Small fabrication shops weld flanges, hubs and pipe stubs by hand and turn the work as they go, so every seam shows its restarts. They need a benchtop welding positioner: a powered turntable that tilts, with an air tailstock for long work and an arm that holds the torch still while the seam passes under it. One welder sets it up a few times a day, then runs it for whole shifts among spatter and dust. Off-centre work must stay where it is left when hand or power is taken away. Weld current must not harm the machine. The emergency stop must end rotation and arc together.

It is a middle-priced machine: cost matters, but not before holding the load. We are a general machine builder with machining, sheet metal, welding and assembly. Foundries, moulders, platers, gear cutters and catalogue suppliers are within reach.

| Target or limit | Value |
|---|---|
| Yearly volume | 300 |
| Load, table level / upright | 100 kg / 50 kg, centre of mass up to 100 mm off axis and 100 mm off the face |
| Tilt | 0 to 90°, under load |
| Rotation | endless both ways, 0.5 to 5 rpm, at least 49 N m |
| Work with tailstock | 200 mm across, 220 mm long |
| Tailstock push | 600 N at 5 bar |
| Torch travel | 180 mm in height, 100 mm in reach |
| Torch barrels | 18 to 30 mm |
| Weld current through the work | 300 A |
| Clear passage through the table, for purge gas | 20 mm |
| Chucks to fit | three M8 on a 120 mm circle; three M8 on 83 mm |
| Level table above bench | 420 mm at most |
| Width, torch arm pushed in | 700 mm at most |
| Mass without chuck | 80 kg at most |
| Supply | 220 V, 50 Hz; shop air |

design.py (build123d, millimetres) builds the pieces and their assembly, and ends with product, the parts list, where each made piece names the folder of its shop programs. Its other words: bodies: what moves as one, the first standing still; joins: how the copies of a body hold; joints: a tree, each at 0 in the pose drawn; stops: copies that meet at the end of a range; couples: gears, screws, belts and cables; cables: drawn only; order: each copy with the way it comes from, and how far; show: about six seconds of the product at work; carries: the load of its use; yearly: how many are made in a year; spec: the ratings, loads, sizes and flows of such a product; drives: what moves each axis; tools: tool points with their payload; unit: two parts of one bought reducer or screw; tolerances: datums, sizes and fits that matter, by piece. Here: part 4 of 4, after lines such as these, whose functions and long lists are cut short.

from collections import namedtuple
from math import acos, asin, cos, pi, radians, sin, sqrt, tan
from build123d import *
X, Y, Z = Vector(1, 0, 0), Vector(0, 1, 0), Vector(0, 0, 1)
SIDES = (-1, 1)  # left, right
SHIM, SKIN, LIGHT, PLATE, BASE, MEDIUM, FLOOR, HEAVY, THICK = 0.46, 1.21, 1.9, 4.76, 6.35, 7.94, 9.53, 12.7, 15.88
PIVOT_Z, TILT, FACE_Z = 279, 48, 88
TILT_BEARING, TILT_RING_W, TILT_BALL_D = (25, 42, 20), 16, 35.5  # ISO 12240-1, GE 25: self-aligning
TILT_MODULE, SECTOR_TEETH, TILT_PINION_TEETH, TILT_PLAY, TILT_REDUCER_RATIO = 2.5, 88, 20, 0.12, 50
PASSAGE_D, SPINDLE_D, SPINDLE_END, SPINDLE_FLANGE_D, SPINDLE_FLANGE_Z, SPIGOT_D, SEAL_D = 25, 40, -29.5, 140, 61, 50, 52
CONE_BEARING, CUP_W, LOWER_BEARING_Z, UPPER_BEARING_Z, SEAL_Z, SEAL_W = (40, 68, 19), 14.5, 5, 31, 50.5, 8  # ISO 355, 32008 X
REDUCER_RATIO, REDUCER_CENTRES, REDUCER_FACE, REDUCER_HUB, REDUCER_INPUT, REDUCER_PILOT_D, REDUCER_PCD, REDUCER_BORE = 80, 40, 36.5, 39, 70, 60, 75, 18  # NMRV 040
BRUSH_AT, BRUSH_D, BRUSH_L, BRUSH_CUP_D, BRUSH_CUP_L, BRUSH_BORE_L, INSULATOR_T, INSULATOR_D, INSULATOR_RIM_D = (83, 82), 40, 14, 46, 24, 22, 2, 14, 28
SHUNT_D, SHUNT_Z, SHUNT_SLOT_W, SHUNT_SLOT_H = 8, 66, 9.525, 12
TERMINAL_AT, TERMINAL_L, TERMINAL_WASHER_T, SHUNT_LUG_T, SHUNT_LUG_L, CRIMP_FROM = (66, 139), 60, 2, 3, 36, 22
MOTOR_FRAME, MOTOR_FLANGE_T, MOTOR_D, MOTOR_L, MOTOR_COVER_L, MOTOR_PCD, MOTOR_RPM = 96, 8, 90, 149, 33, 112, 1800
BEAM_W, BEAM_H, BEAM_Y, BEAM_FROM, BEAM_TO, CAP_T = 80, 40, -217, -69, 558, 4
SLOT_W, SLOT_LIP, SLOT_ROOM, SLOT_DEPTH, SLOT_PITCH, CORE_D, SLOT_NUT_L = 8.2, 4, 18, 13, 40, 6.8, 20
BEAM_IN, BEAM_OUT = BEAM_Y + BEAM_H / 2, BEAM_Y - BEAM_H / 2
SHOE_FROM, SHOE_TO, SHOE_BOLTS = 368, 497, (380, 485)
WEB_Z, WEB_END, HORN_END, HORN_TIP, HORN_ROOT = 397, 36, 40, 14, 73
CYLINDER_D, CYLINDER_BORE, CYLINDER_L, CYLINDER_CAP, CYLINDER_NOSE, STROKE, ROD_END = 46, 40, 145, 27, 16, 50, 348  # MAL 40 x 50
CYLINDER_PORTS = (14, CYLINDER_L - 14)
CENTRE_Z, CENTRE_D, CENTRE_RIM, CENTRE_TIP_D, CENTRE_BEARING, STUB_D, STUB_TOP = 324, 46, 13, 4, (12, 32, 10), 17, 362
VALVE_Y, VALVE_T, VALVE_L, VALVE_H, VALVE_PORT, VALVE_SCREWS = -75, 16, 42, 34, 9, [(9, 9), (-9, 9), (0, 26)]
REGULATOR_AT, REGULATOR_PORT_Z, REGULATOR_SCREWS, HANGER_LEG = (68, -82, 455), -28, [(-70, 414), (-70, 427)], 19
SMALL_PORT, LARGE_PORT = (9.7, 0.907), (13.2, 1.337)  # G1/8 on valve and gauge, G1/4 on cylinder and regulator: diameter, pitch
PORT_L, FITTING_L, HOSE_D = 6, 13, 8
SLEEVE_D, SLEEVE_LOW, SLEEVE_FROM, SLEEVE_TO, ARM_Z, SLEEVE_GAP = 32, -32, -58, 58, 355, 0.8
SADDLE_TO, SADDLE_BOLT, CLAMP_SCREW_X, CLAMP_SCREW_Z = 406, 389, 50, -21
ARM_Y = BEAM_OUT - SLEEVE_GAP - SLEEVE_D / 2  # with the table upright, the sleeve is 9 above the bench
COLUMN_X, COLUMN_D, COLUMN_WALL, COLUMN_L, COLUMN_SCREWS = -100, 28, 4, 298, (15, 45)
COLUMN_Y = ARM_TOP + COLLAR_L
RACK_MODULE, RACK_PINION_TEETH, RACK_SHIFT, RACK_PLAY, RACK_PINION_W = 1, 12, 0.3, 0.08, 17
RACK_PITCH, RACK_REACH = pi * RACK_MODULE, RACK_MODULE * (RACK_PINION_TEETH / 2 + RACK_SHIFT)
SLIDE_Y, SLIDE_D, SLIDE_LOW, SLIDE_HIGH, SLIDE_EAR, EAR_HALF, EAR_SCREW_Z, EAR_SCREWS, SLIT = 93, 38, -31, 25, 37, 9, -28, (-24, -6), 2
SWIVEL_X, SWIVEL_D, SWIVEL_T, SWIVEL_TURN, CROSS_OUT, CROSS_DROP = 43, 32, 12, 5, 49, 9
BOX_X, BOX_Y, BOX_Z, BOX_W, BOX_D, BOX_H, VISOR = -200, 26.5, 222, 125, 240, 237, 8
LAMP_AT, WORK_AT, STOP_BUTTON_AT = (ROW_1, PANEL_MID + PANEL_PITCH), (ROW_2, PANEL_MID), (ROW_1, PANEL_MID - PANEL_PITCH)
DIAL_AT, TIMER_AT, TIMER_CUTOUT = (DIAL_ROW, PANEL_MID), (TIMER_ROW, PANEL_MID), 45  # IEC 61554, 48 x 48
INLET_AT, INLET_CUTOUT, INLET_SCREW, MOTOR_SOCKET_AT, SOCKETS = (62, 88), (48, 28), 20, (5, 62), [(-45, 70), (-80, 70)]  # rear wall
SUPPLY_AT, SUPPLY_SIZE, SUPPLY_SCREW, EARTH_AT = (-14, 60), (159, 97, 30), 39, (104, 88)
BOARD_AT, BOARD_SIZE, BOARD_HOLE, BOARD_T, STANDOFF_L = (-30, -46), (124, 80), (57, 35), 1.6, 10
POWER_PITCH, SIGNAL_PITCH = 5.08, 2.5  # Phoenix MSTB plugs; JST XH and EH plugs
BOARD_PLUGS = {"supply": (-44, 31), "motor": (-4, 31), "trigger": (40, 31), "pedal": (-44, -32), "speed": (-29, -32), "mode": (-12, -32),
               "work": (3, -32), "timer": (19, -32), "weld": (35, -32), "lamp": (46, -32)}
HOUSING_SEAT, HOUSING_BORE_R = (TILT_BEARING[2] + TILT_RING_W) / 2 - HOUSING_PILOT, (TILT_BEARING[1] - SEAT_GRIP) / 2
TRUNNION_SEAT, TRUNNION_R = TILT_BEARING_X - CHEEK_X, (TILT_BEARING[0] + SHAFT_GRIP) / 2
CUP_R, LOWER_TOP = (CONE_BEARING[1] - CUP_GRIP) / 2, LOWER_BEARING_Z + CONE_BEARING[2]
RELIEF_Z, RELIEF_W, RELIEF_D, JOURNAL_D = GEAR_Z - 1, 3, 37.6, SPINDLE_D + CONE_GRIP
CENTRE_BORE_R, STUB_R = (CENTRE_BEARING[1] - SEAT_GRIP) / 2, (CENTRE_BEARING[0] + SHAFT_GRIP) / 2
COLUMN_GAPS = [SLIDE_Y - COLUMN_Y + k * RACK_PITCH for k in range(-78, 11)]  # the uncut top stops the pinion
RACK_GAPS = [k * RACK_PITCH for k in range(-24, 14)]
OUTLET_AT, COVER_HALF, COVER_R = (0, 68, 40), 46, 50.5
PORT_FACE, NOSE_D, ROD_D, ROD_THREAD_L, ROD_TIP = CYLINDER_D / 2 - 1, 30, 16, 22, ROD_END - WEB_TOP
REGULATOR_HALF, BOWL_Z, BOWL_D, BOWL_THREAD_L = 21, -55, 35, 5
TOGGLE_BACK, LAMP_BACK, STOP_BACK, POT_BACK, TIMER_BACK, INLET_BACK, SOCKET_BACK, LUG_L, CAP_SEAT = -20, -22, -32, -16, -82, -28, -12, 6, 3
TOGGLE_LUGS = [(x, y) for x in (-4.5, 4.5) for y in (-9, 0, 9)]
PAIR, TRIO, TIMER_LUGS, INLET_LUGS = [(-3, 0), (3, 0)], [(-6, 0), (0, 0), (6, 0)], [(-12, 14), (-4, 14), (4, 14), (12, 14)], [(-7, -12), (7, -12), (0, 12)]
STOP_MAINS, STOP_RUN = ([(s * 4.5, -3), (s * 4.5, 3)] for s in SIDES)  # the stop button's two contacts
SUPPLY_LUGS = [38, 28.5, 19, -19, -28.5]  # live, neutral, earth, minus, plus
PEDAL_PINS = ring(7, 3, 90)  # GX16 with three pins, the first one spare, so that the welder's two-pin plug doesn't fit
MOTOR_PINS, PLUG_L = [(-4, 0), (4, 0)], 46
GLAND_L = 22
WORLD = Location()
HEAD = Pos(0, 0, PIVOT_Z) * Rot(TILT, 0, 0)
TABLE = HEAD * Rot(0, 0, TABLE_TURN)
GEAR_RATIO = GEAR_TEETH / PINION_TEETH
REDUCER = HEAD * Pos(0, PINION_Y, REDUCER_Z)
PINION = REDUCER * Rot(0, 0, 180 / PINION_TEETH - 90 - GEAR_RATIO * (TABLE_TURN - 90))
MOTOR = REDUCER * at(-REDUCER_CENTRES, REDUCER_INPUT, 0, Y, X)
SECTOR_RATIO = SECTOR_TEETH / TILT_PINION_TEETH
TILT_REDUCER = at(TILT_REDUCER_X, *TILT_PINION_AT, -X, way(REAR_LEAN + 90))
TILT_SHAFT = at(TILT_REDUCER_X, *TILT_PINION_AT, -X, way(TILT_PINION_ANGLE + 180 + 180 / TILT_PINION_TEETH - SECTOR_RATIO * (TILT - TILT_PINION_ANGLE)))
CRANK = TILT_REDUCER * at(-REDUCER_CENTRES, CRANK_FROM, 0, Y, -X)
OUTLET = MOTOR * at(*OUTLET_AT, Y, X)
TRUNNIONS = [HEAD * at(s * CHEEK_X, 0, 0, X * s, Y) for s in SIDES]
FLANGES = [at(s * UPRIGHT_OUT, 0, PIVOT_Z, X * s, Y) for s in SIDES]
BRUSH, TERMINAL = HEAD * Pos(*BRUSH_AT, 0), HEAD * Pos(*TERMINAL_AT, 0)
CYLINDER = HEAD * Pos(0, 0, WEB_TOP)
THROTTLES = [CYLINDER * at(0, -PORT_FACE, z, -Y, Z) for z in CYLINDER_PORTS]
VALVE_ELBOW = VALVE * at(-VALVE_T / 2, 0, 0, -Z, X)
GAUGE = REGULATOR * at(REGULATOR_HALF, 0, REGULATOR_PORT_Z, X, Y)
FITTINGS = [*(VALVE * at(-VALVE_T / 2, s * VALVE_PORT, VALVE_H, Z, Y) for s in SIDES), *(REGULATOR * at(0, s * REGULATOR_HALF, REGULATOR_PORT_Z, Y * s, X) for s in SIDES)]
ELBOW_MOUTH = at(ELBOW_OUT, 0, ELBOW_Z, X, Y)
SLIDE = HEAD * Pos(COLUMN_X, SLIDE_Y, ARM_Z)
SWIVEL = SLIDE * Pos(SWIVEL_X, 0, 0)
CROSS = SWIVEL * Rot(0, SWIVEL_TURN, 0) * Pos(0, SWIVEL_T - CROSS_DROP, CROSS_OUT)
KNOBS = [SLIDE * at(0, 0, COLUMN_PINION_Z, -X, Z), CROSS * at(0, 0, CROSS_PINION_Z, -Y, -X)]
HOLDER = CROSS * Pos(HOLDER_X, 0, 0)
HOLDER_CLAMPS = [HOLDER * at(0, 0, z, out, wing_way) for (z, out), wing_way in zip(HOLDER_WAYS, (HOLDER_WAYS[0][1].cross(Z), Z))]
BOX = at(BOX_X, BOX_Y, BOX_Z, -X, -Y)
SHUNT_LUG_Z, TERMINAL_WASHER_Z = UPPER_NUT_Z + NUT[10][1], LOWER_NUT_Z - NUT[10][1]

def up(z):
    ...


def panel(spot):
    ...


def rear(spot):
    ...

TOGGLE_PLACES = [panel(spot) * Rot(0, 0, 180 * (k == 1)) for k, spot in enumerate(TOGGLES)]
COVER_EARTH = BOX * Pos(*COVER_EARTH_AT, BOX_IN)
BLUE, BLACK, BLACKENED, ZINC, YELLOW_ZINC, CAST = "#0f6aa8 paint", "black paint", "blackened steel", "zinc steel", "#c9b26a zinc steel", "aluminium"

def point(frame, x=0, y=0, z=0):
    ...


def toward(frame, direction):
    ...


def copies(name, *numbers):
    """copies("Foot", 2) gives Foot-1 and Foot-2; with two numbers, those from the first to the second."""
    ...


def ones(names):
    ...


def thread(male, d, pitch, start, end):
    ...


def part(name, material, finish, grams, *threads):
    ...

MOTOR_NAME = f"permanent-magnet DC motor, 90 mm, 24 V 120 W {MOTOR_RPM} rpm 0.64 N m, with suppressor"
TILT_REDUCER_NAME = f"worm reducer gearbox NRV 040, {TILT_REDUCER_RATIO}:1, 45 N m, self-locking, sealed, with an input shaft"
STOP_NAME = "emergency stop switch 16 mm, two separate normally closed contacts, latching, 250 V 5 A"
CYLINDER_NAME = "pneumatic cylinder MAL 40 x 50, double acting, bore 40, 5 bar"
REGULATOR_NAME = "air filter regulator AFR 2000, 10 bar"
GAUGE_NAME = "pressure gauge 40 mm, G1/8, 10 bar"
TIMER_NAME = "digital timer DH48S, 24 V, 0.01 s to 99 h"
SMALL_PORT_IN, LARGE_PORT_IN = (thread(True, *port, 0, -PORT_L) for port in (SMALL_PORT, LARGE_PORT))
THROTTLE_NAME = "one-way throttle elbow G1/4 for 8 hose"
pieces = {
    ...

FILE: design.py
    "Tilt reducer wheel": part(TILT_REDUCER_NAME, "bronze", "bronze", 720),
    "Tilt reducer worm": part(TILT_REDUCER_NAME, "steel", "steel", 250),
    "Motor flange": part(MOTOR_NAME, "aluminium", CAST, 170),
    "Motor stator": part(MOTOR_NAME, "steel", "#3a3a3c paint", 1900, thread(False, 12, 1.5, OUTLET_AT, (OUTLET_AT[0], OUTLET_AT[1] - 10, OUTLET_AT[2]))),
    "Motor armature": part(MOTOR_NAME, "steel", "copper", 1150),

    "Cylinder head": part(CYLINDER_NAME, "aluminium", "#33383f paint", 130, thread(True, NOSE_D, 2, 0, -CYLINDER_NOSE),
                          thread(False, *LARGE_PORT, (0, -PORT_FACE, CYLINDER_PORTS[0]), (0, PORT_L + 1 - PORT_FACE, CYLINDER_PORTS[0]))),
    "Cylinder barrel": part(CYLINDER_NAME, "aluminium", CAST, 80),
    "Cylinder cap": part(CYLINDER_NAME, "aluminium", "#33383f paint", 150, thread(False, *LARGE_PORT, (0, -PORT_FACE, CYLINDER_PORTS[1]), (0, PORT_L + 1 - PORT_FACE, CYLINDER_PORTS[1]))),
    "Piston rod": part(CYLINDER_NAME, "steel", "chrome", 280, thread(True, 12, 1.25, ROD_TIP, ROD_TIP + ROD_THREAD_L)),
    "Cylinder nut": part("cylinder mounting nut M30 x 2", "steel", ZINC, 45, thread(False, NOSE_D, 2, 0, 8)),
    "Throttle elbow": part(THROTTLE_NAME, "PBT-GF30", "black plastic", 14, LARGE_PORT_IN),
    "Throttle needle": part(THROTTLE_NAME, "brass", "brass", 9),
    "Throttle collar": part(THROTTLE_NAME, "acetal", "#3a4be0 plastic", 1),
    "Valve elbow": part("push-in swivel elbow G1/8 for 8 hose", "PBT-GF30", "black plastic", 12, SMALL_PORT_IN),
    "Elbow collar": part("push-in swivel elbow G1/8 for 8 hose", "acetal", "#3a4be0 plastic", 1),
    "Valve fitting": part("push-in fitting G1/8 for 8 hose", "brass", "brass", 14, SMALL_PORT_IN),
    "Valve collar": part("push-in fitting G1/8 for 8 hose", "acetal", "#3a4be0 plastic", 1),
    "Regulator fitting": part("push-in fitting G1/4 for 8 hose", "brass", "brass", 16, LARGE_PORT_IN),

    "Regulator collar": part("push-in fitting G1/4 for 8 hose", "acetal", "#3a4be0 plastic", 1),
    "Air valve": part("5/2 toggle air valve G1/8, 10 bar", "aluminium", CAST, 70,
                      *(thread(False, *SMALL_PORT, (-VALVE_T / 2, y, z), (-VALVE_T / 2, y, z + PORT_L + 1)) for y, z in ((-VALVE_PORT, VALVE_H - PORT_L - 1), (VALVE_PORT, VALVE_H - PORT_L - 1), (0, 0)))),
    "Regulator body": part(REGULATOR_NAME, "aluminium", BLACK, 150, thread(True, NOSE_D, 1.5, 0, 8), thread(False, BOWL_D, 1.5, BOWL_Z, BOWL_Z + BOWL_THREAD_L),
                           *(thread(False, *port, *((x * r, y * r, REGULATOR_PORT_Z) for r in (REGULATOR_HALF, REGULATOR_HALF - PORT_L - 1)))
                             for x, y, port in ((0, -1, LARGE_PORT), (0, 1, LARGE_PORT), (1, 0, SMALL_PORT)))),
    "Regulator bowl": part(REGULATOR_NAME, "PC", "clear", 20, thread(True, BOWL_D, 1.5, 0, BOWL_THREAD_L)),
    "Pressure gauge": part(GAUGE_NAME, "steel", BLACK, 45, SMALL_PORT_IN),
    "Gauge bezel": part(GAUGE_NAME, "steel", "chrome", 15),
    "Regulator nut": part("ring nut M30 x 1.5", "acetal", "red plastic", 4, thread(False, NOSE_D, 1.5, 0, 6)),

    "Power unit": part("enclosed power supply LRS-150-24, 220 V to 24 V 6.5 A 150 W, with overload and thermal cut-out", "aluminium", CAST, 480,
                       *(thread(False, 3, 0.5, (s * SUPPLY_SCREW, 0, 0), (s * SUPPLY_SCREW, 0, 6)) for s in SIDES)),
    "Toggle switch": part("toggle switch, two-pole changeover, 250 V 15 A", "steel", "chrome", 28, thread(True, 12, 0.75, 0, 8)),
    "Toggle nut": part("panel nut M12 x 0.75", "brass", "chrome", 2, thread(False, 12, 0.75, 0, 2.5)),
    "Panel nut": part("panel nut M12 x 0.75", "brass", "chrome", 2, thread(False, 12, 0.75, 0, 2.5)),
    "Barrel nut": part("panel nut M16 x 1", "brass", "chrome", 3, thread(False, 16, 1, 0, 3)),
    "Socket nut": part("panel nut M20 x 1", "brass", "chrome", 4, thread(False, 20, 1, 0, 4)),
    "Potentiometer nut": part("panel nut M9 x 0.75", "brass", "chrome", 1, thread(False, 9, 0.75, 0, 2)),
    "Pilot lamp": part("LED pilot lamp 12 mm, 24 V 0.4 W", "PC", "black plastic", 5, thread(True, 12, 0.75, 0, -10)),
    "Pilot lens": part("LED pilot lamp 12 mm, 24 V 0.4 W", "PC", "white plastic", 1),
    "Work switch": part("push button switch 12 mm, normally open, 24 V 3 A", "PC", "black plastic", 6, thread(True, 12, 0.75, 0, -10)),
    "Work button": part("push button switch 12 mm, normally open, 24 V 3 A", "PC", "#3fc9a0 plastic", 1),
    "Stop switch": part(STOP_NAME, "PC", "black plastic", 14, thread(True, 16, 1, 0, -12)),
    "Stop button": part(STOP_NAME, "PC", "#e8483f plastic", 4),
    "Speed potentiometer": part("potentiometer 4.7 kOhm 2 W, 6 mm D shaft", "steel", ZINC, 25, thread(True, 9, 0.75, 0, 6)),
    "Speed knob": part("fluted push-on knob 27 for a 6 mm D shaft", "bakelite", "black plastic", 7),
    "Speed knob cap": part("fluted push-on knob 27 for a 6 mm D shaft", "aluminium", CAST, 1),
    "Timer": part(TIMER_NAME, "ABS", "#3d6ea8 plastic", 130),
    "Timer thumbwheels": part(TIMER_NAME, "ABS", "#e6dcbc plastic", 5),
    "Timer display": part(TIMER_NAME, "PC", "#a01e24 plastic", 0.4),
    "Timer window": part(TIMER_NAME, "PC", "clear", 7),
    "Timer clip": part("panel mounting clip for a 48 x 48 case", "acetal", "black plastic", 8),
    "Mains inlet": part("IEC C14 mains inlet with two-pole switch and slow 3.15 A fuse, 250 V", "PA6 V0", "black plastic", 30),
    "Trigger socket": part("two-pin socket GX16, 5 A, for the welder's trigger", "zinc", "chrome", 10, thread(True, 16, 1, 0, -9)),
    "Pedal socket": part("three-pin socket GX16, 5 A, for the pedal", "zinc", "chrome", 10, thread(True, 16, 1, 0, -9)),
    "Motor socket": part("keyed two-pin socket GX20, 10 A", "zinc", "chrome", 16, thread(True, 20, 1, 0, -9), thread(True, 20, 1, 2, 10)),
    "Motor plug": part("keyed two-pin cable plug GX20 with cable clamp, 10 A", "zinc", "chrome", 30, thread(False, 20, 1, 3, 10)),
}


def slot_set(first, last, bolt):
    return [*copies("Slot nut", first, last), *copies("Slot washer", first, last), *copies(bolt, last - first + 1)]


FITTING_PARTS = [f"{unit} {name}" for unit in ("Valve", "Regulator") for name in ("fitting", "collar")]
CYLINDER_PARTS = ones("Cylinder head, Cylinder barrel, Cylinder cap")
REGULATOR_PARTS, GAUGE_PARTS = ones("Regulator body, Regulator bowl"), ones("Pressure gauge, Gauge bezel")

bodies = {
    "frame": ["Foot-1"],
    "crank": ones("Tilt reducer worm, Handwheel, Handwheel screw"),
    "tilt pinion": [*ones("Tilt pinion, Tilt reducer wheel"), "Pinion key-2", "Pinion washer-2", "Pinion screw with thread lock-2"],
    "cradle": [*ones("Deck, Left cheek, Right cheek, Gear case, Gear floor, Tilt sector, Spindle housing, Spindle seal, Reducer case, Motor flange, Motor stator, Cable gland, "
                     "Brush holder, Brush spring, Earth brush, Shunt lug, Terminal bolt, Strap bridge, Beam seat, Beam, Beam cap"),
               *(copy for name in ("Trunnion", "Tilt bearing inner ring", "Trunnion washer", "Trunnion bolt with thread lock", "Floor dowel", "Bridge dowel", "Spindle bearing cup",
                                   "Brush nut", "Terminal washer", "Beam strap", "Strap shim") for copy in copies(name, 2)),
               *(copy for name in ("Floor screw", "Reducer screw", "Motor screw", "Motor nut", "Bridge screw", "Sector screw with thread lock", "Brush insulator", "Spring washer") for copy in copies(name, 4)),
               *copies("Terminal nut", 3), *copies("Insulator washer", 3), *copies("Trunnion screw", 8), *copies("Housing screw", 6), *slot_set(1, 4, "Strap bolt"), *slot_set(11, 12, "Seat bolt")],
    "table": [*ones("Spindle, Gear key, Table gear, Tab washer, Spindle nut, Faceplate"), *copies("Spindle bearing cone", 2), *copies("Faceplate screw with thread lock", 6)],
    "pinion": ones("Table pinion, Pinion key, Pinion washer, Pinion screw with thread lock, Reducer wheel"),
    "armature": ones("Motor armature, Reducer worm"),
    "tailstock": [*ones("Tailstock shoe, Tailstock web, Left horn, Right horn, Cylinder nut, Air valve, Valve elbow, Elbow collar, Regulator hanger, Regulator nut"),
                  *CYLINDER_PARTS, *REGULATOR_PARTS, *GAUGE_PARTS, *(copy for name in ("Throttle elbow", "Throttle needle", "Throttle collar", "Hanger screw", *FITTING_PARTS) for copy in copies(name, 2)),
                  *copies("Valve screw", 3), *slot_set(5, 8, "Shoe bolt")],
    "ram": ones("Piston rod, Rod nut, Centre stub, Centre bearing inner ring"),
    "centre": ones("Live centre, Centre bearing outer ring"),
    "saddle": [*ones("Arm saddle, Arm sleeve"), *copies("Arm clamp screw", 2), *slot_set(9, 10, "Saddle bolt"), *copies("Spring washer", 5, 6)],
    "arm": ones("Bent arm, Column post"),
    "column": ["Column-1", *copies("Column screw", 2)],
    "column slide": ones("Column slide, Slide gib screw, Slide wing screw, Pinion gland"),
    "column knob": ones("Rack pinion, Column knob, Knob screw"),
    "cross slide": [*ones("Cross slide, Pinion bush, Swivel screw, Swivel spring washer"), *copies("Cross clamp screw", 2), *copies("Cross wing nut", 2)],
    "cross knob": ["Rack pinion-2", "Cross knob-1", "Knob screw-2"],
    "cross tube": [*ones("Cross tube, Cross rack, Torch holder, Holder pin"), *copies("Rack screw", 2), *copies("Holder wing screw", 2)],
    "torch clamp": [*ones("Torch stem, Stem clip, Jaw fixing screw with thread lock"), *copies("Torch jaw", 2), *copies("Jaw screw", 2), *copies("Jaw nut", 4)],
}


def joined(how, first, *others):
    return [[other, first, how] for other in others]


# The welds are MIG fillets, but for the arm saddle's, which goes right through its bevelled edge, and the cover's earth stud, which is stud-welded.
joins = [
    *joined("weld", "Foot-1", "Foot pad-1", "Foot tongue-1", "Left upright-1"), *joined("weld", "Foot-2", "Foot pad-2", "Foot tongue-2", "Right upright-1"),
    *joined("weld", "Deck-1", "Left cheek-1", "Right cheek-1", "Gear case-1"),
    *joined("weld", "Strap bridge-1", *copies("Beam strap", 2)), *joined("weld", "Beam seat-1", *copies("Beam strap", 2)), *joined("weld", "Box cover-1", "Cover earth stud-1"),
    *joined("weld", "Tailstock web-1", "Left horn-1", "Right horn-1"), *joined("weld", "Tailstock shoe-1", "Tailstock web-1", "Left horn-1", "Right horn-1"),
    *joined("weld", "Arm sleeve-1", "Arm saddle-1"), *joined("weld", "Bent arm-1", "Column post-1"),
    *(join for k, side in ((1, "Left"), (2, "Right")) for join in (*joined("press", f"Bearing flange-{k}", f"Tilt bearing outer ring-{k}"),
                                                                   *joined("press", f"Trunnion-{k}", f"Tilt bearing inner ring-{k}"), *joined("press", f"{side} cheek-1", f"Floor dowel-{k}"))),
    *joined("press", "Strap bridge-1", *copies("Bridge dowel", 2)), *joined("press", "Pressure gauge-1", "Gauge bezel-1"),
    *joined("press", "Spindle housing-1", *copies("Spindle bearing cup", 2), "Spindle seal-1"), *joined("press", "Spindle-1", *copies("Spindle bearing cone", 2)),
    *joined("press", "Beam-1", "Beam cap-1"), *joined("press", "Centre stub-1", "Centre bearing inner ring-1"), *joined("press", "Live centre-1", "Centre bearing outer ring-1"),
    *joined("press", "Cross slide-1", "Pinion bush-1"), *joined("press", "Torch holder-1", "Cross tube-1", "Holder pin-1"),
    *joined("press", "Box chassis-1", *copies("Board standoff", 4)), *joined("press", "Speed potentiometer-1", "Speed knob-1"), *joined("clamp", "Timer-1", "Timer clip-1"),
]


def joint(name, kind, on, moves, frame, axis, travel=None, **more):
    return {"name": name, "type": kind, "on": on, "moves": moves, "at": point(frame), "axis": toward(frame, axis), **({"range": travel} if travel else {}), **more}


TILT_RANGE, TILT_RATIO, RACK_RATIO = [-TILT, 90 - TILT], SECTOR_RATIO * TILT_REDUCER_RATIO, RACK_PITCH * RACK_PINION_TEETH / 360
TAILSTOCK_RANGE = [FACE_Z - (CENTRE_Z - CENTRE_RIM - (CENTRE_D - PASSAGE_D) / 2), BEAM_TO - SHOE_BOLTS[1] - SLOT_NUT_L / 2]
SADDLE_RANGE = [FACE_Z - EAR_SCREW_Z + 15 - ARM_Z, BEAM_TO - SADDLE_BOLT - SLOT_NUT_L / 2]
LIFT_RANGE = [COLUMN_Y + COLUMN_SCREWS[1] + 2.5 - SLIDE_Y - SLIDE_LOW, COLUMN_Y + COLUMN_GAPS[-1] - SLIDE_Y - 0.7]
CROSS_RANGE = [0.7 - RACK_GAPS[-1], -0.7 - RACK_GAPS[0]]
AT_WORK = {"arm setting": -190}  # the torch arm stands between table and tailstock

joints = [
    joint("tilt", "hinge", "frame", "cradle", HEAD, X, TILT_RANGE, holds_by=["Tilt reducer worm-1", "Tilt reducer wheel-1"]),
    joint("tilt pinion", "hinge", "frame", "tilt pinion", TILT_REDUCER, -Z, [-SECTOR_RATIO * end for end in TILT_RANGE[::-1]]),
    joint("handwheel", "hinge", "frame", "crank", CRANK, Z, [-TILT_RATIO * end for end in TILT_RANGE[::-1]]),
    joint("rotation", "hinge", "cradle", "table", HEAD * up(LOWER_TOP), Z),
    joint("pinion", "hinge", "cradle", "pinion", REDUCER, Z),
    joint("motor", "hinge", "cradle", "armature", MOTOR, Z),
    joint("tailstock setting", "slide", "cradle", "tailstock", HEAD * Pos(0, BEAM_IN, WEB_Z), Z, TAILSTOCK_RANGE, holds_by=["Slot nut-5", "Beam-1"]),
    joint("tailstock feed", "slide", "tailstock", "ram", CYLINDER, -Z, [0, STROKE]),
    joint("live centre", "hinge", "ram", "centre", HEAD * up(CENTRE_Z - 6), Z),
    joint("arm setting", "slide", "cradle", "saddle", HEAD * Pos(0, BEAM_OUT, SADDLE_BOLT), Z, SADDLE_RANGE, holds_by=["Slot nut-9", "Beam-1"]),
    joint("arm", "turn-slide", "saddle", "arm", HEAD * Pos(0, ARM_Y, ARM_Z), -X, {"slide": [0, 105], "turn": [-15, 35]}, comes_out=True, holds_by=["Arm sleeve-1", "Bent arm-1"]),
    joint("column swivel", "hinge", "arm", "column", HEAD * Pos(COLUMN_X, COLUMN_Y + 30, ARM_Z), Y, holds_by=["Column screw-1", "Column post-1"]),
    joint("torch height", "slide", "column", "column slide", SLIDE, Y, LIFT_RANGE, holds_by=["Column slide-1", "Column-1"], after=AT_WORK),
    joint("height knob", "hinge", "column slide", "column knob", KNOBS[0], Z, [end / RACK_RATIO for end in LIFT_RANGE], holds_by=["Column slide-1", "Column-1"], after=AT_WORK),
    joint("slide swivel", "hinge", "column slide", "cross slide", SWIVEL * Pos(0, SWIVEL_T, 0), Y, [0, 170], holds_by=["Cross slide-1", "Column slide-1"]),
    joint("torch reach", "slide", "cross slide", "cross tube", CROSS, X, CROSS_RANGE, holds_by=["Cross slide-1", "Cross tube-1"]),
    joint("reach knob", "hinge", "cross slide", "cross knob", KNOBS[1], Z, [end / RACK_RATIO for end in CROSS_RANGE], holds_by=["Cross slide-1", "Cross tube-1"]),
    joint("torch swivel", "hinge", "cross tube", "torch clamp", HOLDER, Z, holds_by=["Holder wing screw-1", "Torch stem-1"]),
]


def first(names):
    return {"put": [names] if isinstance(names, str) else names}


def put(names, frame=WORLD, direction=Z, travel=40):
    return {**first(names), "from": toward(frame, direction), "travel": travel}


def group(name, *steps):
    return {"group": name, "steps": list(steps)}


def bearing(name, k, *rings):
    return [f"{name} {ring_name}-{k}" for ring_name in rings or ("inner ring", "outer ring")]


def side_frame(k, side, *more):
    return group(f"{side} frame", first(f"Foot-{k}"), put([f"Foot pad-{k}", f"Foot tongue-{k}"], direction=-Z), put(f"{side} upright-1"),
                 *(put(copies(name, 2 * k - 1, 2 * k), travel=60) for name in ("Levelling screw", "Levelling washer", "Levelling nut")),
                 put(f"Tongue screw with thread lock-{k}"), *more)


def with_pinion(k, name, frame):
    """The steps that put a pinion's shaft into its reducer."""
    return put(f"@{name}", frame, Z, 90), put(f"Pinion washer-{k}", frame, -Z), put(f"Pinion screw with thread lock-{k}", frame, -Z)


def from_outside(names, spot, frame=panel, travel=60):
    return put(names, frame(spot), Z, travel)


def along(names, *moves):
    """A way in of several straight moves, each a frame and a step in it, from the piece's place outward."""
    return {**first(names), "path": [toward(frame, step) for frame, step in moves]}


def from_inside(names, spot, frame=panel, travel=45):
    return along(names, (frame(spot), Z * -travel), (BOX, Z * BOX_W))


order = [
    group("tilt pinion shaft", first("Tilt pinion-1"), put("Pinion key-2", TILT_SHAFT, X, 10)),
    group("tilt drive", first(ones("Tilt reducer case, Tilt reducer wheel, Tilt reducer worm")), *with_pinion(2, "tilt pinion shaft", TILT_SHAFT),
          put("Handwheel-1", CRANK), put("Handwheel screw-1", CRANK, X, 15)),
    side_frame(1, "Left", put(copies("Spacer post", 3), direction=-X), put(copies("Spacer screw", 3), direction=X)),
    side_frame(2, "Right", put("@tilt drive", direction=X, travel=70), put(copies("Tilt reducer screw", 4), direction=-X)),
    group("cradle weldment", first("Deck-1"), put("Gear case-1", HEAD, -Z), put("Left cheek-1", HEAD, -X), put("Right cheek-1", HEAD, X)),
    group("spindle", first("Spindle housing-1"), put(bearing("Spindle bearing", 1, "cup", "cone"), HEAD), put("Spindle seal-1", HEAD), put("Spindle-1", HEAD, Z, 100),
          put(bearing("Spindle bearing", 2, "cup", "cone"), HEAD, -Z, 60)),
    group("pinion shaft", first("Table pinion-1"), put("Pinion key-1", PINION, X, 10)),
    group("drive", first(ones("Reducer case, Reducer wheel, Reducer worm")), *with_pinion(1, "pinion shaft", PINION),
          put(ones("Motor flange, Motor stator, Motor armature"), MOTOR), put(copies("Motor screw", 4), MOTOR, Z, 170), put(copies("Motor nut", 4), MOTOR, -Z, 10), put("Cable gland-1", OUTLET),
          put("Gear floor-1", HEAD, Z, 60), put(copies("Reducer screw", 4), HEAD)),
    group("beam bracket", first("Beam strap-1"), put("Strap bridge-1", HEAD, X), put("Beam seat-1", HEAD, X), put("Beam strap-2", HEAD, X), put(copies("Bridge dowel", 2), HEAD)),
    group("beam", first("Beam-1"), put(["Slot nut-2", "Slot nut-4", *copies("Slot nut", 11, 12)], HEAD, -Z, 110), put(["Slot nut-1", "Slot nut-3"], HEAD, -Z, 70), put("@beam bracket", HEAD, Y, 50),
          put(copies("Slot washer", 11, 12), HEAD, Y), put(copies("Seat bolt", 2), HEAD, Y), put(copies("Strap shim", 2), HEAD, -Y),
          *(put(copies(name, k, k + 1), HEAD, X * s) for k, s in ((1, -1), (3, 1)) for name in ("Slot washer", "Spring washer", "Strap bolt"))),
    group("cradle", first("@cradle weldment"), put("@spindle", HEAD, Z, 90), put(copies("Housing screw", 6), HEAD, -Z, 80), put("Gear key-1", TABLE, X, 10),
          put("Table gear-1", HEAD, -Z, 50), put("Tab washer-1", HEAD, -Z, 30), put("Spindle nut-1", HEAD, -Z, 30),
          put("Brush insulator-1", HEAD), put("Brush holder-1", HEAD, Z, 60), *(put(name, HEAD, -Z, 70) for name in ("Brush insulator-2", "Insulator washer-1", *copies("Brush nut", 2))),
          put(copies("Floor dowel", 2), HEAD, -Z), put("@drive", HEAD, -Z, 60), put(copies("Floor screw", 4), HEAD, -Z),
          *(put(names, place) for k, place in enumerate(TRUNNIONS, 1) for names in (f"Trunnion-{k}", copies("Trunnion screw", 4 * k - 3, 4 * k))),
          put("Tilt sector-1", HEAD, X, 50), put(copies("Sector screw with thread lock", 4), HEAD, X)),
    *(group(f"flange {k}", first(f"Bearing flange-{k}"), put(bearing("Tilt bearing", k), FLANGES[k - 1], -Z)) for k in (1, 2)),
    group("terminal", first("Terminal bolt-1"), put("Shunt lug-1", HEAD, -Z, 65), put("Terminal nut-1", HEAD, -Z, 65)),
    group("tailstock bracket", first("Tailstock web-1"), put("Left horn-1", HEAD, -X), put("Right horn-1", HEAD, X), put("Tailstock shoe-1", HEAD, -Y)),
    group("live centre", first("Centre stub-1"), put(bearing("Centre bearing", 1), HEAD, -Z), put("Live centre-1", HEAD, -Z)),
    group("arm holder", first("Arm sleeve-1"), put("Arm saddle-1", HEAD, Z)),
    group("arm", first("Bent arm-1"), put("Column post-1", HEAD, Y)),
    group("cross tube", first("Cross tube-1"), put("Torch holder-1", CROSS, X), put("Holder pin-1", HOLDER, Z, 45), put("Cross rack-1", CROSS), put(copies("Rack screw", 2), CROSS),
          put("Torch stem-1", HOLDER, Z, 70), put("Stem clip-1", HOLDER, -X, 20), *(put(f"Holder wing screw-{k}", place) for k, place in enumerate(HOLDER_CLAMPS, 1)),
          put("Torch jaw-1", HOLDER), put("Jaw fixing screw with thread lock-1", HOLDER), put("Torch jaw-2", HOLDER), put(copies("Jaw nut", 3, 4), HOLDER), put(copies("Jaw screw", 2), HOLDER),
          along(copies("Jaw nut", 2), (HOLDER, Z * -14), (HOLDER, X * 40))),
    group("cross slide", first("Cross slide-1"), put("@cross tube", CROSS, X, 150), put("Rack pinion-2", CROSS, Y, 65), put("Pinion bush-1", CROSS, Y),
          put(copies("Cross clamp screw", 2), CROSS, -Y, 50), put(copies("Cross wing nut", 2), CROSS, Y), put("Cross knob-1", CROSS, -Y), put("Knob screw-2", KNOBS[1], X, 30)),
    group("control box", first("Box chassis-1"), put(copies("Board standoff", 4), BOX, -Z, 15),
          *(along(f"Toggle switch-{k}", (place, Z * -10), (place, (0, 5, -17)), (place, Z * -45), (BOX, Z * BOX_W)) for k, place in enumerate(TOGGLE_PLACES, 1)),
          *(along(f"Toggle nut-{k}", (place, Z * 10), (place, (0, -6, 20))) for k, place in enumerate(TOGGLE_PLACES, 1)),
          put("Power unit-1", BOX, Z, 140), put(copies("Power unit screw", 2), BOX, -Z), put("Drive board-1", BOX, Z, 140), put(copies("Board screw", 4), BOX, Z, 140),
          from_outside(ones("Pilot lamp, Pilot lens"), LAMP_AT), from_outside(ones("Work switch, Work button"), WORK_AT), from_inside(copies("Panel nut", 2), DIAL_AT),
          from_outside(ones("Stop switch, Stop button"), STOP_BUTTON_AT), from_inside("Barrel nut-1", STOP_BUTTON_AT),
          from_inside("Speed potentiometer-1", DIAL_AT, travel=65), from_outside("Speed dial-1", DIAL_AT), from_outside("Potentiometer nut-1", DIAL_AT),
          from_outside(ones("Speed knob, Speed knob cap"), DIAL_AT), from_outside(ones("Timer, Timer thumbwheels, Timer display, Timer window"), TIMER_AT, travel=100), from_inside("Timer clip-1", TIMER_AT, travel=90),
          from_outside("Mains inlet-1", INLET_AT, rear), from_outside(copies("Inlet screw", 2), INLET_AT, rear), from_inside(copies("Inlet nut", 2), INLET_AT, rear),
          from_outside("Earth stud-1", EARTH_AT, rear), from_inside("Earth lock washer-1", EARTH_AT, rear), from_inside("Earth nut-1", EARTH_AT, rear), from_inside("Earth nut-2", EARTH_AT, rear),
          from_outside(ones("Trigger socket, Pedal socket, Motor socket"), MOTOR_SOCKET_AT, rear), from_inside([*copies("Barrel nut", 2, 3), "Socket nut-1"], MOTOR_SOCKET_AT, rear)),
    group("cover", first("Box cover-1"), *(put(name, BOX, -Z, 15) for name in ("Cover earth stud-1", "Earth lock washer-2", "Earth nut-3", "Earth nut-4"))),

    first("@Left frame"), put(copies("Cross tie", 2), direction=X), put(copies("Tie screw", 2), direction=-X), put("Stop pin-1", direction=X), put("Stop pin screw-1", direction=-X),
    put("@cradle", direction=X), put("@flange 1", direction=-X), put(copies("Flange screw", 4), direction=-X), put("Trunnion washer-1", direction=-X), put("Trunnion bolt with thread lock-1", direction=-X),
    put("@Right frame", direction=X, travel=70), put(copies("Tie screw", 3, 4), direction=X), put("@flange 2", direction=X, travel=70), put(copies("Flange screw", 5, 8), direction=X),
    put("Trunnion washer-2", direction=X), put("Trunnion bolt with thread lock-2", direction=X),
    along("@beam", (HEAD, Z * -10), (HEAD, Y * -60)), put(copies("Bridge screw", 4), HEAD),
    put("Brush spring-1", HEAD), put("Earth brush-1", HEAD), put("Brush insulator-3", HEAD), put("Insulator washer-2", HEAD), put("@terminal", HEAD, Z, 60),
    *(put(name, HEAD, -Z) for name in ("Brush insulator-4", "Insulator washer-3", "Terminal nut-2", *copies("Terminal washer", 2), "Terminal nut-3")),
    put("Faceplate-1", HEAD), put(copies("Faceplate screw with thread lock", 6), HEAD),
    put([*copies("Slot nut", 5, 6), *copies("Slot nut", 9, 10)], HEAD, Z, 200), put(copies("Slot nut", 7, 8), HEAD, Z, 100), put("Beam cap-1", HEAD),
    put("@tailstock bracket", HEAD, Y), put(copies("Slot washer", 5, 8), HEAD, Y), put(copies("Shoe bolt", 4), HEAD, Y),
    put([*CYLINDER_PARTS, "Piston rod-1"], HEAD, Z, 80), put("Cylinder nut-1", HEAD, -Z, 60), put("Rod nut-1", HEAD, -Z), put("@live centre", HEAD, -Z),
    *(along([f"Throttle {name}-{k}" for name in ("elbow", "needle", "collar")], (HEAD, Y * -20), (HEAD, Z * 180)) for k in (1, 2)),
    put("Air valve-1", HEAD, -X), put(copies("Valve screw", 3), HEAD, -X), put(ones("Valve elbow, Elbow collar"), HEAD, -Z),
    put("Regulator hanger-1", HEAD, X), put(copies("Hanger screw", 2), HEAD, X), put(REGULATOR_PARTS, HEAD, -Y, 42), put("Regulator nut-1", HEAD, Y, 50), put(GAUGE_PARTS, GAUGE),
    *(put([f"{unit} fitting-{k}", f"{unit} collar-{k}"], place, Z, 12) for unit, pair in (("Valve", FITTINGS[:2]), ("Regulator", FITTINGS[2:])) for k, place in enumerate(pair, 1)),
    put("@arm holder", HEAD, -Y), put(copies("Slot washer", 9, 10), HEAD, -Y), put(copies("Spring washer", 5, 6), HEAD, -Y), put(copies("Saddle bolt", 2), HEAD, -Y),
    put("@arm", HEAD, -X, 235), put(copies("Arm clamp screw", 2), HEAD, Y), put("Column-1", HEAD, Y, 70), put(copies("Column screw", 2), HEAD, -X),
    put("Column slide-1", HEAD, Y, 100), put(ones("Slide gib screw, Slide wing screw"), HEAD, -X), put("Rack pinion-1", HEAD, -X), put("Pinion gland-1", HEAD, -X),
    put("Column knob-1", HEAD, -X), put("Knob screw-1", KNOBS[0], X, 10), put("@cross slide", HEAD, Y, 80), put("Swivel spring washer-1", HEAD, -Y, 25), put("Swivel screw-1", HEAD, -Y, 25),
    put("@control box", direction=-X), put(copies("Post screw", 3), direction=-X, travel=15), put("@cover", direction=-X, travel=130),
    put(copies("Cover screw", 4), direction=-X), put(copies("Cover screw", 5, 6)), from_outside("Motor plug-1", MOTOR_SOCKET_AT, rear),
]


def via(body, frame, spot=(0, 0, 0), direction=Z):
    return [body, point(frame, *spot), toward(frame, direction)]


def hose(*through):
    return {"d": HOSE_D, "finish": "#1226d8 plastic", "through": list(through)}


def in_head(x, y, z, *direction):
    return via("tailstock", HEAD, (x, y, z), Vector(direction).normalized())


def mouth(frame, direction):
    return via("tailstock", frame, (0, 0, -4), Z * direction)


def lead(d, colour, *through):
    return {"d": d, "finish": f"{colour} plastic", "through": list(through)}


def terminal(frame, spot, back, direction):
    """The tip of a lug; the wire leaves it (-1) or arrives at it (1)."""
    return via("frame", frame, (*spot, back - LUG_L), Z * direction)


def plug(name, pin, pins, direction=1):
    x, y = BOARD_PLUGS[name]
    pitch = POWER_PITCH if name in ("supply", "motor") else SIGNAL_PITCH
    return via("frame", BOX * Pos(*BOARD_AT, STANDOFF_L + BOARD_T), (x + (pin - (pins - 1) / 2) * pitch, y, 0), Z * direction)


def supply_screw(k, direction):
    return via("frame", BOX * Pos(*SUPPLY_AT, SKIN), (SUPPLY_SIZE[0] / 2 - 7, SUPPLY_LUGS[k], 20), Z * direction)


def in_box(x, y, z, *direction):
    return via("frame", BOX, (x, y, z), Vector(direction).normalized())


def harness(name, frame, spots, back, *route):
    """Signal leads from one plug of the board to the lugs of one part."""
    colours = ("red", "orange", "yellow", "white")
    return [lead(1.6, colours[k], plug(name, k, len(spots)), *(in_box(x, y, z + 2 * k, *rest) for x, y, z, *rest in route), terminal(frame, spot, back, 1)) for k, spot in enumerate(spots)]


FOOT_LEAD, _, AUTO_LEAD = harness("mode", TOGGLE_PLACES[2], TOGGLE_LUGS[:3], TOGGLE_BACK, (10, -16, 42, 1, 0.8, 0))
SHUNT_LOOP_R, SHUNT_LOOP_X = (TERMINAL_AT[1] - BRUSH_AT[1]) / 2, TERMINAL_AT[0] - SHUNT_LUG_L

# Rails: 220 V 50 Hz, 1.5 A, from the inlet through its switch and 3.15 A fuse and through the stop button to the power unit;
#        24 V, 6.5 A, from the power unit to the drive board; 12 V, 30 mA, made on the board for the speed control.
# Earth: from the inlet to a stud in the chassis, and from there to the power unit and to a stud in the cover.
# Weld return, 300 A: faceplate, brush, shunt, its lug under the head of the insulated terminal bolt, and the welder's lug between the two terminal washers.
# Motor, 24 V 6.3 A: run relay and MOSFET on the board, with soft start, load compensation and a 7.5 A limit;
#        then the direction toggle, the motor socket and the grey two-core cable, whose loop has slack for the whole tilt. It has no brake and no encoder.
# Stop button: one contact breaks the 24 V to the auto/foot toggle, which feeds both relays' coils and the timer, so motor and arc stop at once
#        and the run relay needs a fresh command; the other lies in the live core.
# Work button, pedal, auto/foot toggle and timer: the run relay's coil. Weld/test toggle: the weld relay, whose contact goes to the trigger socket.
# Air, 5 bar: inlet hose, filter regulator, toggle valve, two throttles, cylinder. The valve is set by hand, so the work stays clamped in a stop.
cables = [
    hose(mouth(FITTINGS[1] * up(FITTING_L), 1), in_head(-49, -60, 478, -0.03, 0.03, 1), in_head(-47, -60, 548, 0.1, 0, 1), in_head(-22, -49, 610, 0.8, 0.6, 0),
         in_head(0, -31, 572, 0, 0, -1), mouth(THROTTLES[1] * ELBOW_MOUTH, -1)),
    hose(mouth(FITTINGS[0] * up(FITTING_L), 1), in_head(-47, -90, 502, 0.06, -0.12, 1), in_head(-28, -82, 570, 0.6, 0.8, 0), in_head(-9, -47, 499, 0.15, 0.35, -1), mouth(THROTTLES[0] * ELBOW_MOUTH, -1)),
    hose(mouth(FITTINGS[3] * up(FITTING_L), 1), in_head(38, -98, 382, -1, 0.35, -0.1), in_head(-5, -78, 387, -1, 0.2, 0.05), mouth(VALVE_ELBOW * ELBOW_MOUTH, -1)),
    hose(in_head(66, -110, 538, 0.1, 0.05, -1), mouth(FITTINGS[2] * up(FITTING_L), -1)),

    lead(2.4, "brown", terminal(rear(INLET_AT), INLET_LUGS[0], INLET_BACK, -1), in_box(10, 96, 60, 1, 0, -0.3), terminal(panel(STOP_BUTTON_AT), STOP_MAINS[0], STOP_BACK, 1)),
    lead(2.4, "brown", terminal(panel(STOP_BUTTON_AT), STOP_MAINS[1], STOP_BACK, -1), supply_screw(0, -1)),
    lead(2.4, "blue", terminal(rear(INLET_AT), INLET_LUGS[1], INLET_BACK, -1), in_box(10, 84, 66, 1, 0.2, -0.4), supply_screw(1, -1)),
    lead(2.4, "green", terminal(rear(INLET_AT), INLET_LUGS[2], INLET_BACK, -1), in_box(-72, 89, 88, 0, 1, 0), via("frame", rear(EARTH_AT), (0, 0, -12), Z)),
    lead(2.4, "green", via("frame", rear(EARTH_AT), (0, 0, -12), -Z), in_box(10, 92, 76, 1, -0.2, -0.3), supply_screw(2, -1)),
    lead(2.4, "green", via("frame", rear(EARTH_AT), (0, 0, -12), -Z), in_box(-40, 104, 70, 1, 0, 0), in_box(-20, 84, 90, 0, -1, 0.5), in_box(-55, 84, 96, -1, 0.6, 0), via("frame", COVER_EARTH, (0, 0, -9), Z)),
    lead(SHUNT_D, "black", via("cradle", BRUSH, (-BRUSH_D / 2, 0, SHUNT_Z), -X), via("cradle", HEAD, (SHUNT_LOOP_X, BRUSH_AT[1], SHUNT_Z - 2), -X),
         via("cradle", HEAD, (SHUNT_LOOP_X - SHUNT_LOOP_R, BRUSH_AT[1] + SHUNT_LOOP_R, SHUNT_Z - 6), Y), via("cradle", TERMINAL, (-SHUNT_LUG_L, 0, SHUNT_LUG_Z + SHUNT_LUG_T / 2), X),
         via("cradle", TERMINAL, (-CRIMP_FROM, 0, SHUNT_LUG_Z + SHUNT_LUG_T / 2), X)),
    *(lead(2.8, colour, supply_screw(k, 1), in_box(-20, 10 + 4 * pin, 48, -1, -0.3, 0), plug("supply", pin, 2, -1)) for pin, (k, colour) in enumerate(((4, "red"), (3, "black")))),
    *(lead(2.8, colour, plug("motor", pin, 2), in_box(0, 14, 84 + 5 * pin, 1, 0.3, 0.3), terminal(TOGGLE_PLACES[1], TOGGLE_LUGS[1 + 3 * pin], TOGGLE_BACK, 1)) for pin, colour in enumerate(("red", "black"))),
    *(lead(2.8, colour, terminal(TOGGLE_PLACES[1], TOGGLE_LUGS[3 * pin], TOGGLE_BACK, -1), in_box(0, 34, 96 + 4 * pin, -1, -0.3, -0.2), terminal(rear(MOTOR_SOCKET_AT), MOTOR_PINS[pin], SOCKET_BACK, 1)) for pin, colour in enumerate(("red", "black"))),
    *(lead(2.8, colour, terminal(TOGGLE_PLACES[1], TOGGLE_LUGS[start], TOGGLE_BACK, -1),  # the crossed links that reverse the motor
           via("frame", TOGGLE_PLACES[1], (0, 0, TOGGLE_BACK - LUG_L - depth), (Vector(TOGGLE_LUGS[end]) - Vector(TOGGLE_LUGS[start])).normalized()),
           terminal(TOGGLE_PLACES[1], TOGGLE_LUGS[end], TOGGLE_BACK, 1)) for colour, start, end, depth in (("red", 0, 5, 11), ("black", 3, 2, 15))),
    lead(6.5, "grey", via("frame", rear(MOTOR_SOCKET_AT), (0, 0, 20)), via("frame", rear(MOTOR_SOCKET_AT), (0, 0, PLUG_L + 5)), via("frame", WORLD, (-150, 305, 120), X),
         via("cradle", OUTLET, (0, 0, GLAND_L + 10), -Z), via("cradle", OUTLET, (0, 0, -10), -Z)),
    *harness("speed", panel(DIAL_AT), TRIO, POT_BACK, (-10, -30, 56, 1, 0.5, 0)),
    FOOT_LEAD, AUTO_LEAD,
    lead(1.6, "orange", plug("mode", 1, 3), in_box(10, -16, 44, 1, 0.8, 0), in_box(62, 35, 42, 0.4, 1, -0.2), in_box(70, 76, 26, 0, 1, -0.3), terminal(panel(STOP_BUTTON_AT), STOP_RUN[1], STOP_BACK, 1)),
    lead(1.6, "orange", terminal(panel(STOP_BUTTON_AT), STOP_RUN[0], STOP_BACK, -1), in_box(74, 64, 24, 0, -1, 0), terminal(TOGGLE_PLACES[2], TOGGLE_LUGS[1], TOGGLE_BACK, 1)),
    *harness("work", panel(WORK_AT), PAIR, LAMP_BACK, (10, -10, 66, 1, 0.8, 0)),
    *harness("timer", panel(TIMER_AT), TIMER_LUGS, TIMER_BACK, (-12, -66, 50, 1, 0.4, 0.6)),
    *harness("weld", TOGGLE_PLACES[0], TOGGLE_LUGS[:2], TOGGLE_BACK, (22, 0, 76, 0.6, 1, 0)),
    *harness("lamp", panel(LAMP_AT), PAIR, LAMP_BACK, (18, -10, 104, 0.5, 1, 0)),
    *harness("trigger", rear(SOCKETS[0]), PAIR, SOCKET_BACK, (-45, -32, 66, -1, -0.3, 0)),
    *harness("pedal", rear(SOCKETS[1]), PEDAL_PINS[1:], SOCKET_BACK, (-78, -80, 46, 0, 0, 1)),
]

product = {
    "name": "Welding positioner with pneumatic tailstock and torch arm",
    "yearly": 300,
    "pieces": pieces,
    "bodies": bodies,
    "joins": joins,
    "joints": joints,
    # Toward the table the beam's slots have no stop of their own: the two settings end where their parts meet the faceplate
    "stops": [
        {"joint": "tilt", "at": TILT_RANGE[0], "between": ["Gear floor-1", "Stop pin-1"]},
        {"joint": "tilt", "at": TILT_RANGE[1], "between": ["Beam-1", "Cross tie-1"]},
        {"joint": "tailstock setting", "at": TAILSTOCK_RANGE[0], "between": ["Live centre-1", "Faceplate-1"]},
        {"joint": "tailstock setting", "at": TAILSTOCK_RANGE[1], "between": ["Slot nut-7", "Beam cap-1"]},
        {"joint": "tailstock feed", "at": 0, "between": ["Piston rod-1", "Cylinder cap-1"]},
        {"joint": "tailstock feed", "at": STROKE, "between": ["Piston rod-1", "Cylinder head-1"]},
        {"joint": "arm setting", "at": SADDLE_RANGE[0], "between": ["Slide wing screw-1", "Faceplate-1"]},
        {"joint": "arm setting", "at": SADDLE_RANGE[1], "between": ["Slot nut-9", "Beam cap-1"]},
        {"joint": "torch height", "at": LIFT_RANGE[0], "between": ["Column slide-1", "Column screw-2"]},
        {"joint": "torch height", "at": LIFT_RANGE[1], "between": ["Rack pinion-1", "Column-1"]},
        *({"joint": "torch reach", "at": end, "between": ["Cross rack-1", "Rack pinion-2"]} for end in CROSS_RANGE),
    ],
    "couples": [
        # 55 turns for the 90 degrees; 150 N m on the cradle is 36 N m on the reducer and 28 N on the handle.
        {"follows": "tilt pinion", "drive": "handwheel", "ratio": 1 / TILT_REDUCER_RATIO, "between": ["Tilt reducer wheel-1", "Tilt reducer worm-1"], "unit": True},
        {"follows": "tilt", "drive": "tilt pinion", "ratio": -1 / SECTOR_RATIO, "between": ["Tilt sector-1", "Tilt pinion-1"]},
        {"follows": "pinion", "drive": "rotation", "ratio": -GEAR_RATIO, "between": ["Table pinion-1", "Table gear-1"]},
        {"follows": "motor", "drive": "pinion", "ratio": REDUCER_RATIO, "between": ["Reducer worm-1", "Reducer wheel-1"], "unit": True},
        {"follows": "torch height", "drive": "height knob", "ratio": RACK_RATIO, "between": ["Column-1", "Rack pinion-1"]},
        {"follows": "torch reach", "drive": "reach knob", "ratio": RACK_RATIO, "between": ["Cross rack-1", "Rack pinion-2"]},
    ],
    "drives": [
        # 0.64 N m through 80:1 at 50% and 4.5:1 at 95%; the board's 7.5 A limit sets the peak.
        {"joint": "rotation", "by": ["Motor stator-1", "Motor armature-1"], "rated": 105, "peak": 125, "speed": 6 * MOTOR_RPM / REDUCER_RATIO / GEAR_RATIO},
        {"joint": "tailstock feed", "by": ["Cylinder barrel-1", "Piston rod-1"], "rated": 600, "peak": 628, "speed": 100},
    ],
    "tools": [{"on": "Faceplate-1", "at": point(HEAD, 0, 0, FACE_Z), "payload_kg": 100}],

    "tolerances": {name: {"features": [{"at": spot, "size": [-band, band]} for spot in spots]} for name, band, spots in (
        ("Trunnion", 0.008, [[TRUNNION_R, 0, TRUNNION_SEAT + TILT_BEARING[2] / 2]]),
        ("Bearing flange", 0.012, [[HOUSING_BORE_R, 0, 2]]), ("Spindle", 0.01, [[JOURNAL_D / 2, 0, UPPER_BEARING_Z]]),
        ("Spindle housing", 0.015, [[CUP_R, 0, z + CUP_W / 2] for z in (LOWER_BEARING_Z, UPPER_BEARING_Z)]),
        ("Centre stub", 0.006, [[STUB_R, 0, -5]]), ("Live centre", 0.005, [[CENTRE_BORE_R, 0, -5]]))},
    "cables": cables,
    "order": order,
    "show": [
        {"move": {"handwheel": -TILT_RATIO * TILT_RANGE[1]}, "seconds": 1.2},
        {"move": {"tailstock feed": STROKE, "arm setting": -170}, "seconds": 1},
        {"move": {"height knob": -40 / RACK_RATIO, "reach knob": -35 / RACK_RATIO, "torch swivel": 90}, "seconds": 1},
        {"move": {"rotation": 370, "live centre": 370}, "seconds": 2.5, "steady": True},
        {"move": {"tailstock feed": 0, "height knob": 0, "handwheel": -TILT_RATIO * TILT_RANGE[0]}, "seconds": 1.5},
    ],
    "carries": [{"on": ["Faceplate-1"], "newtons": 490}],
    "spec": {"grams": 69000, "volts": 220, "watts": 150,
             "loads": [{"on": "Faceplate-1", "newtons": 980, "way": toward(HEAD, -Z), "at": point(HEAD, 0, 100, FACE_Z)},
                       {"on": "Live centre-1", "newtons": 630, "way": toward(HEAD, Z)}, {"joint": "rotation", "newton_metres": 49}, {"joint": "tilt", "newton_metres": 150}],
             "flows": [{"of": "air", "bar": 6, "in": point(FITTINGS[2], 0, 0, 2), "out": point(FITTINGS[3], 0, 0, 2), "bore": 4}]},
}
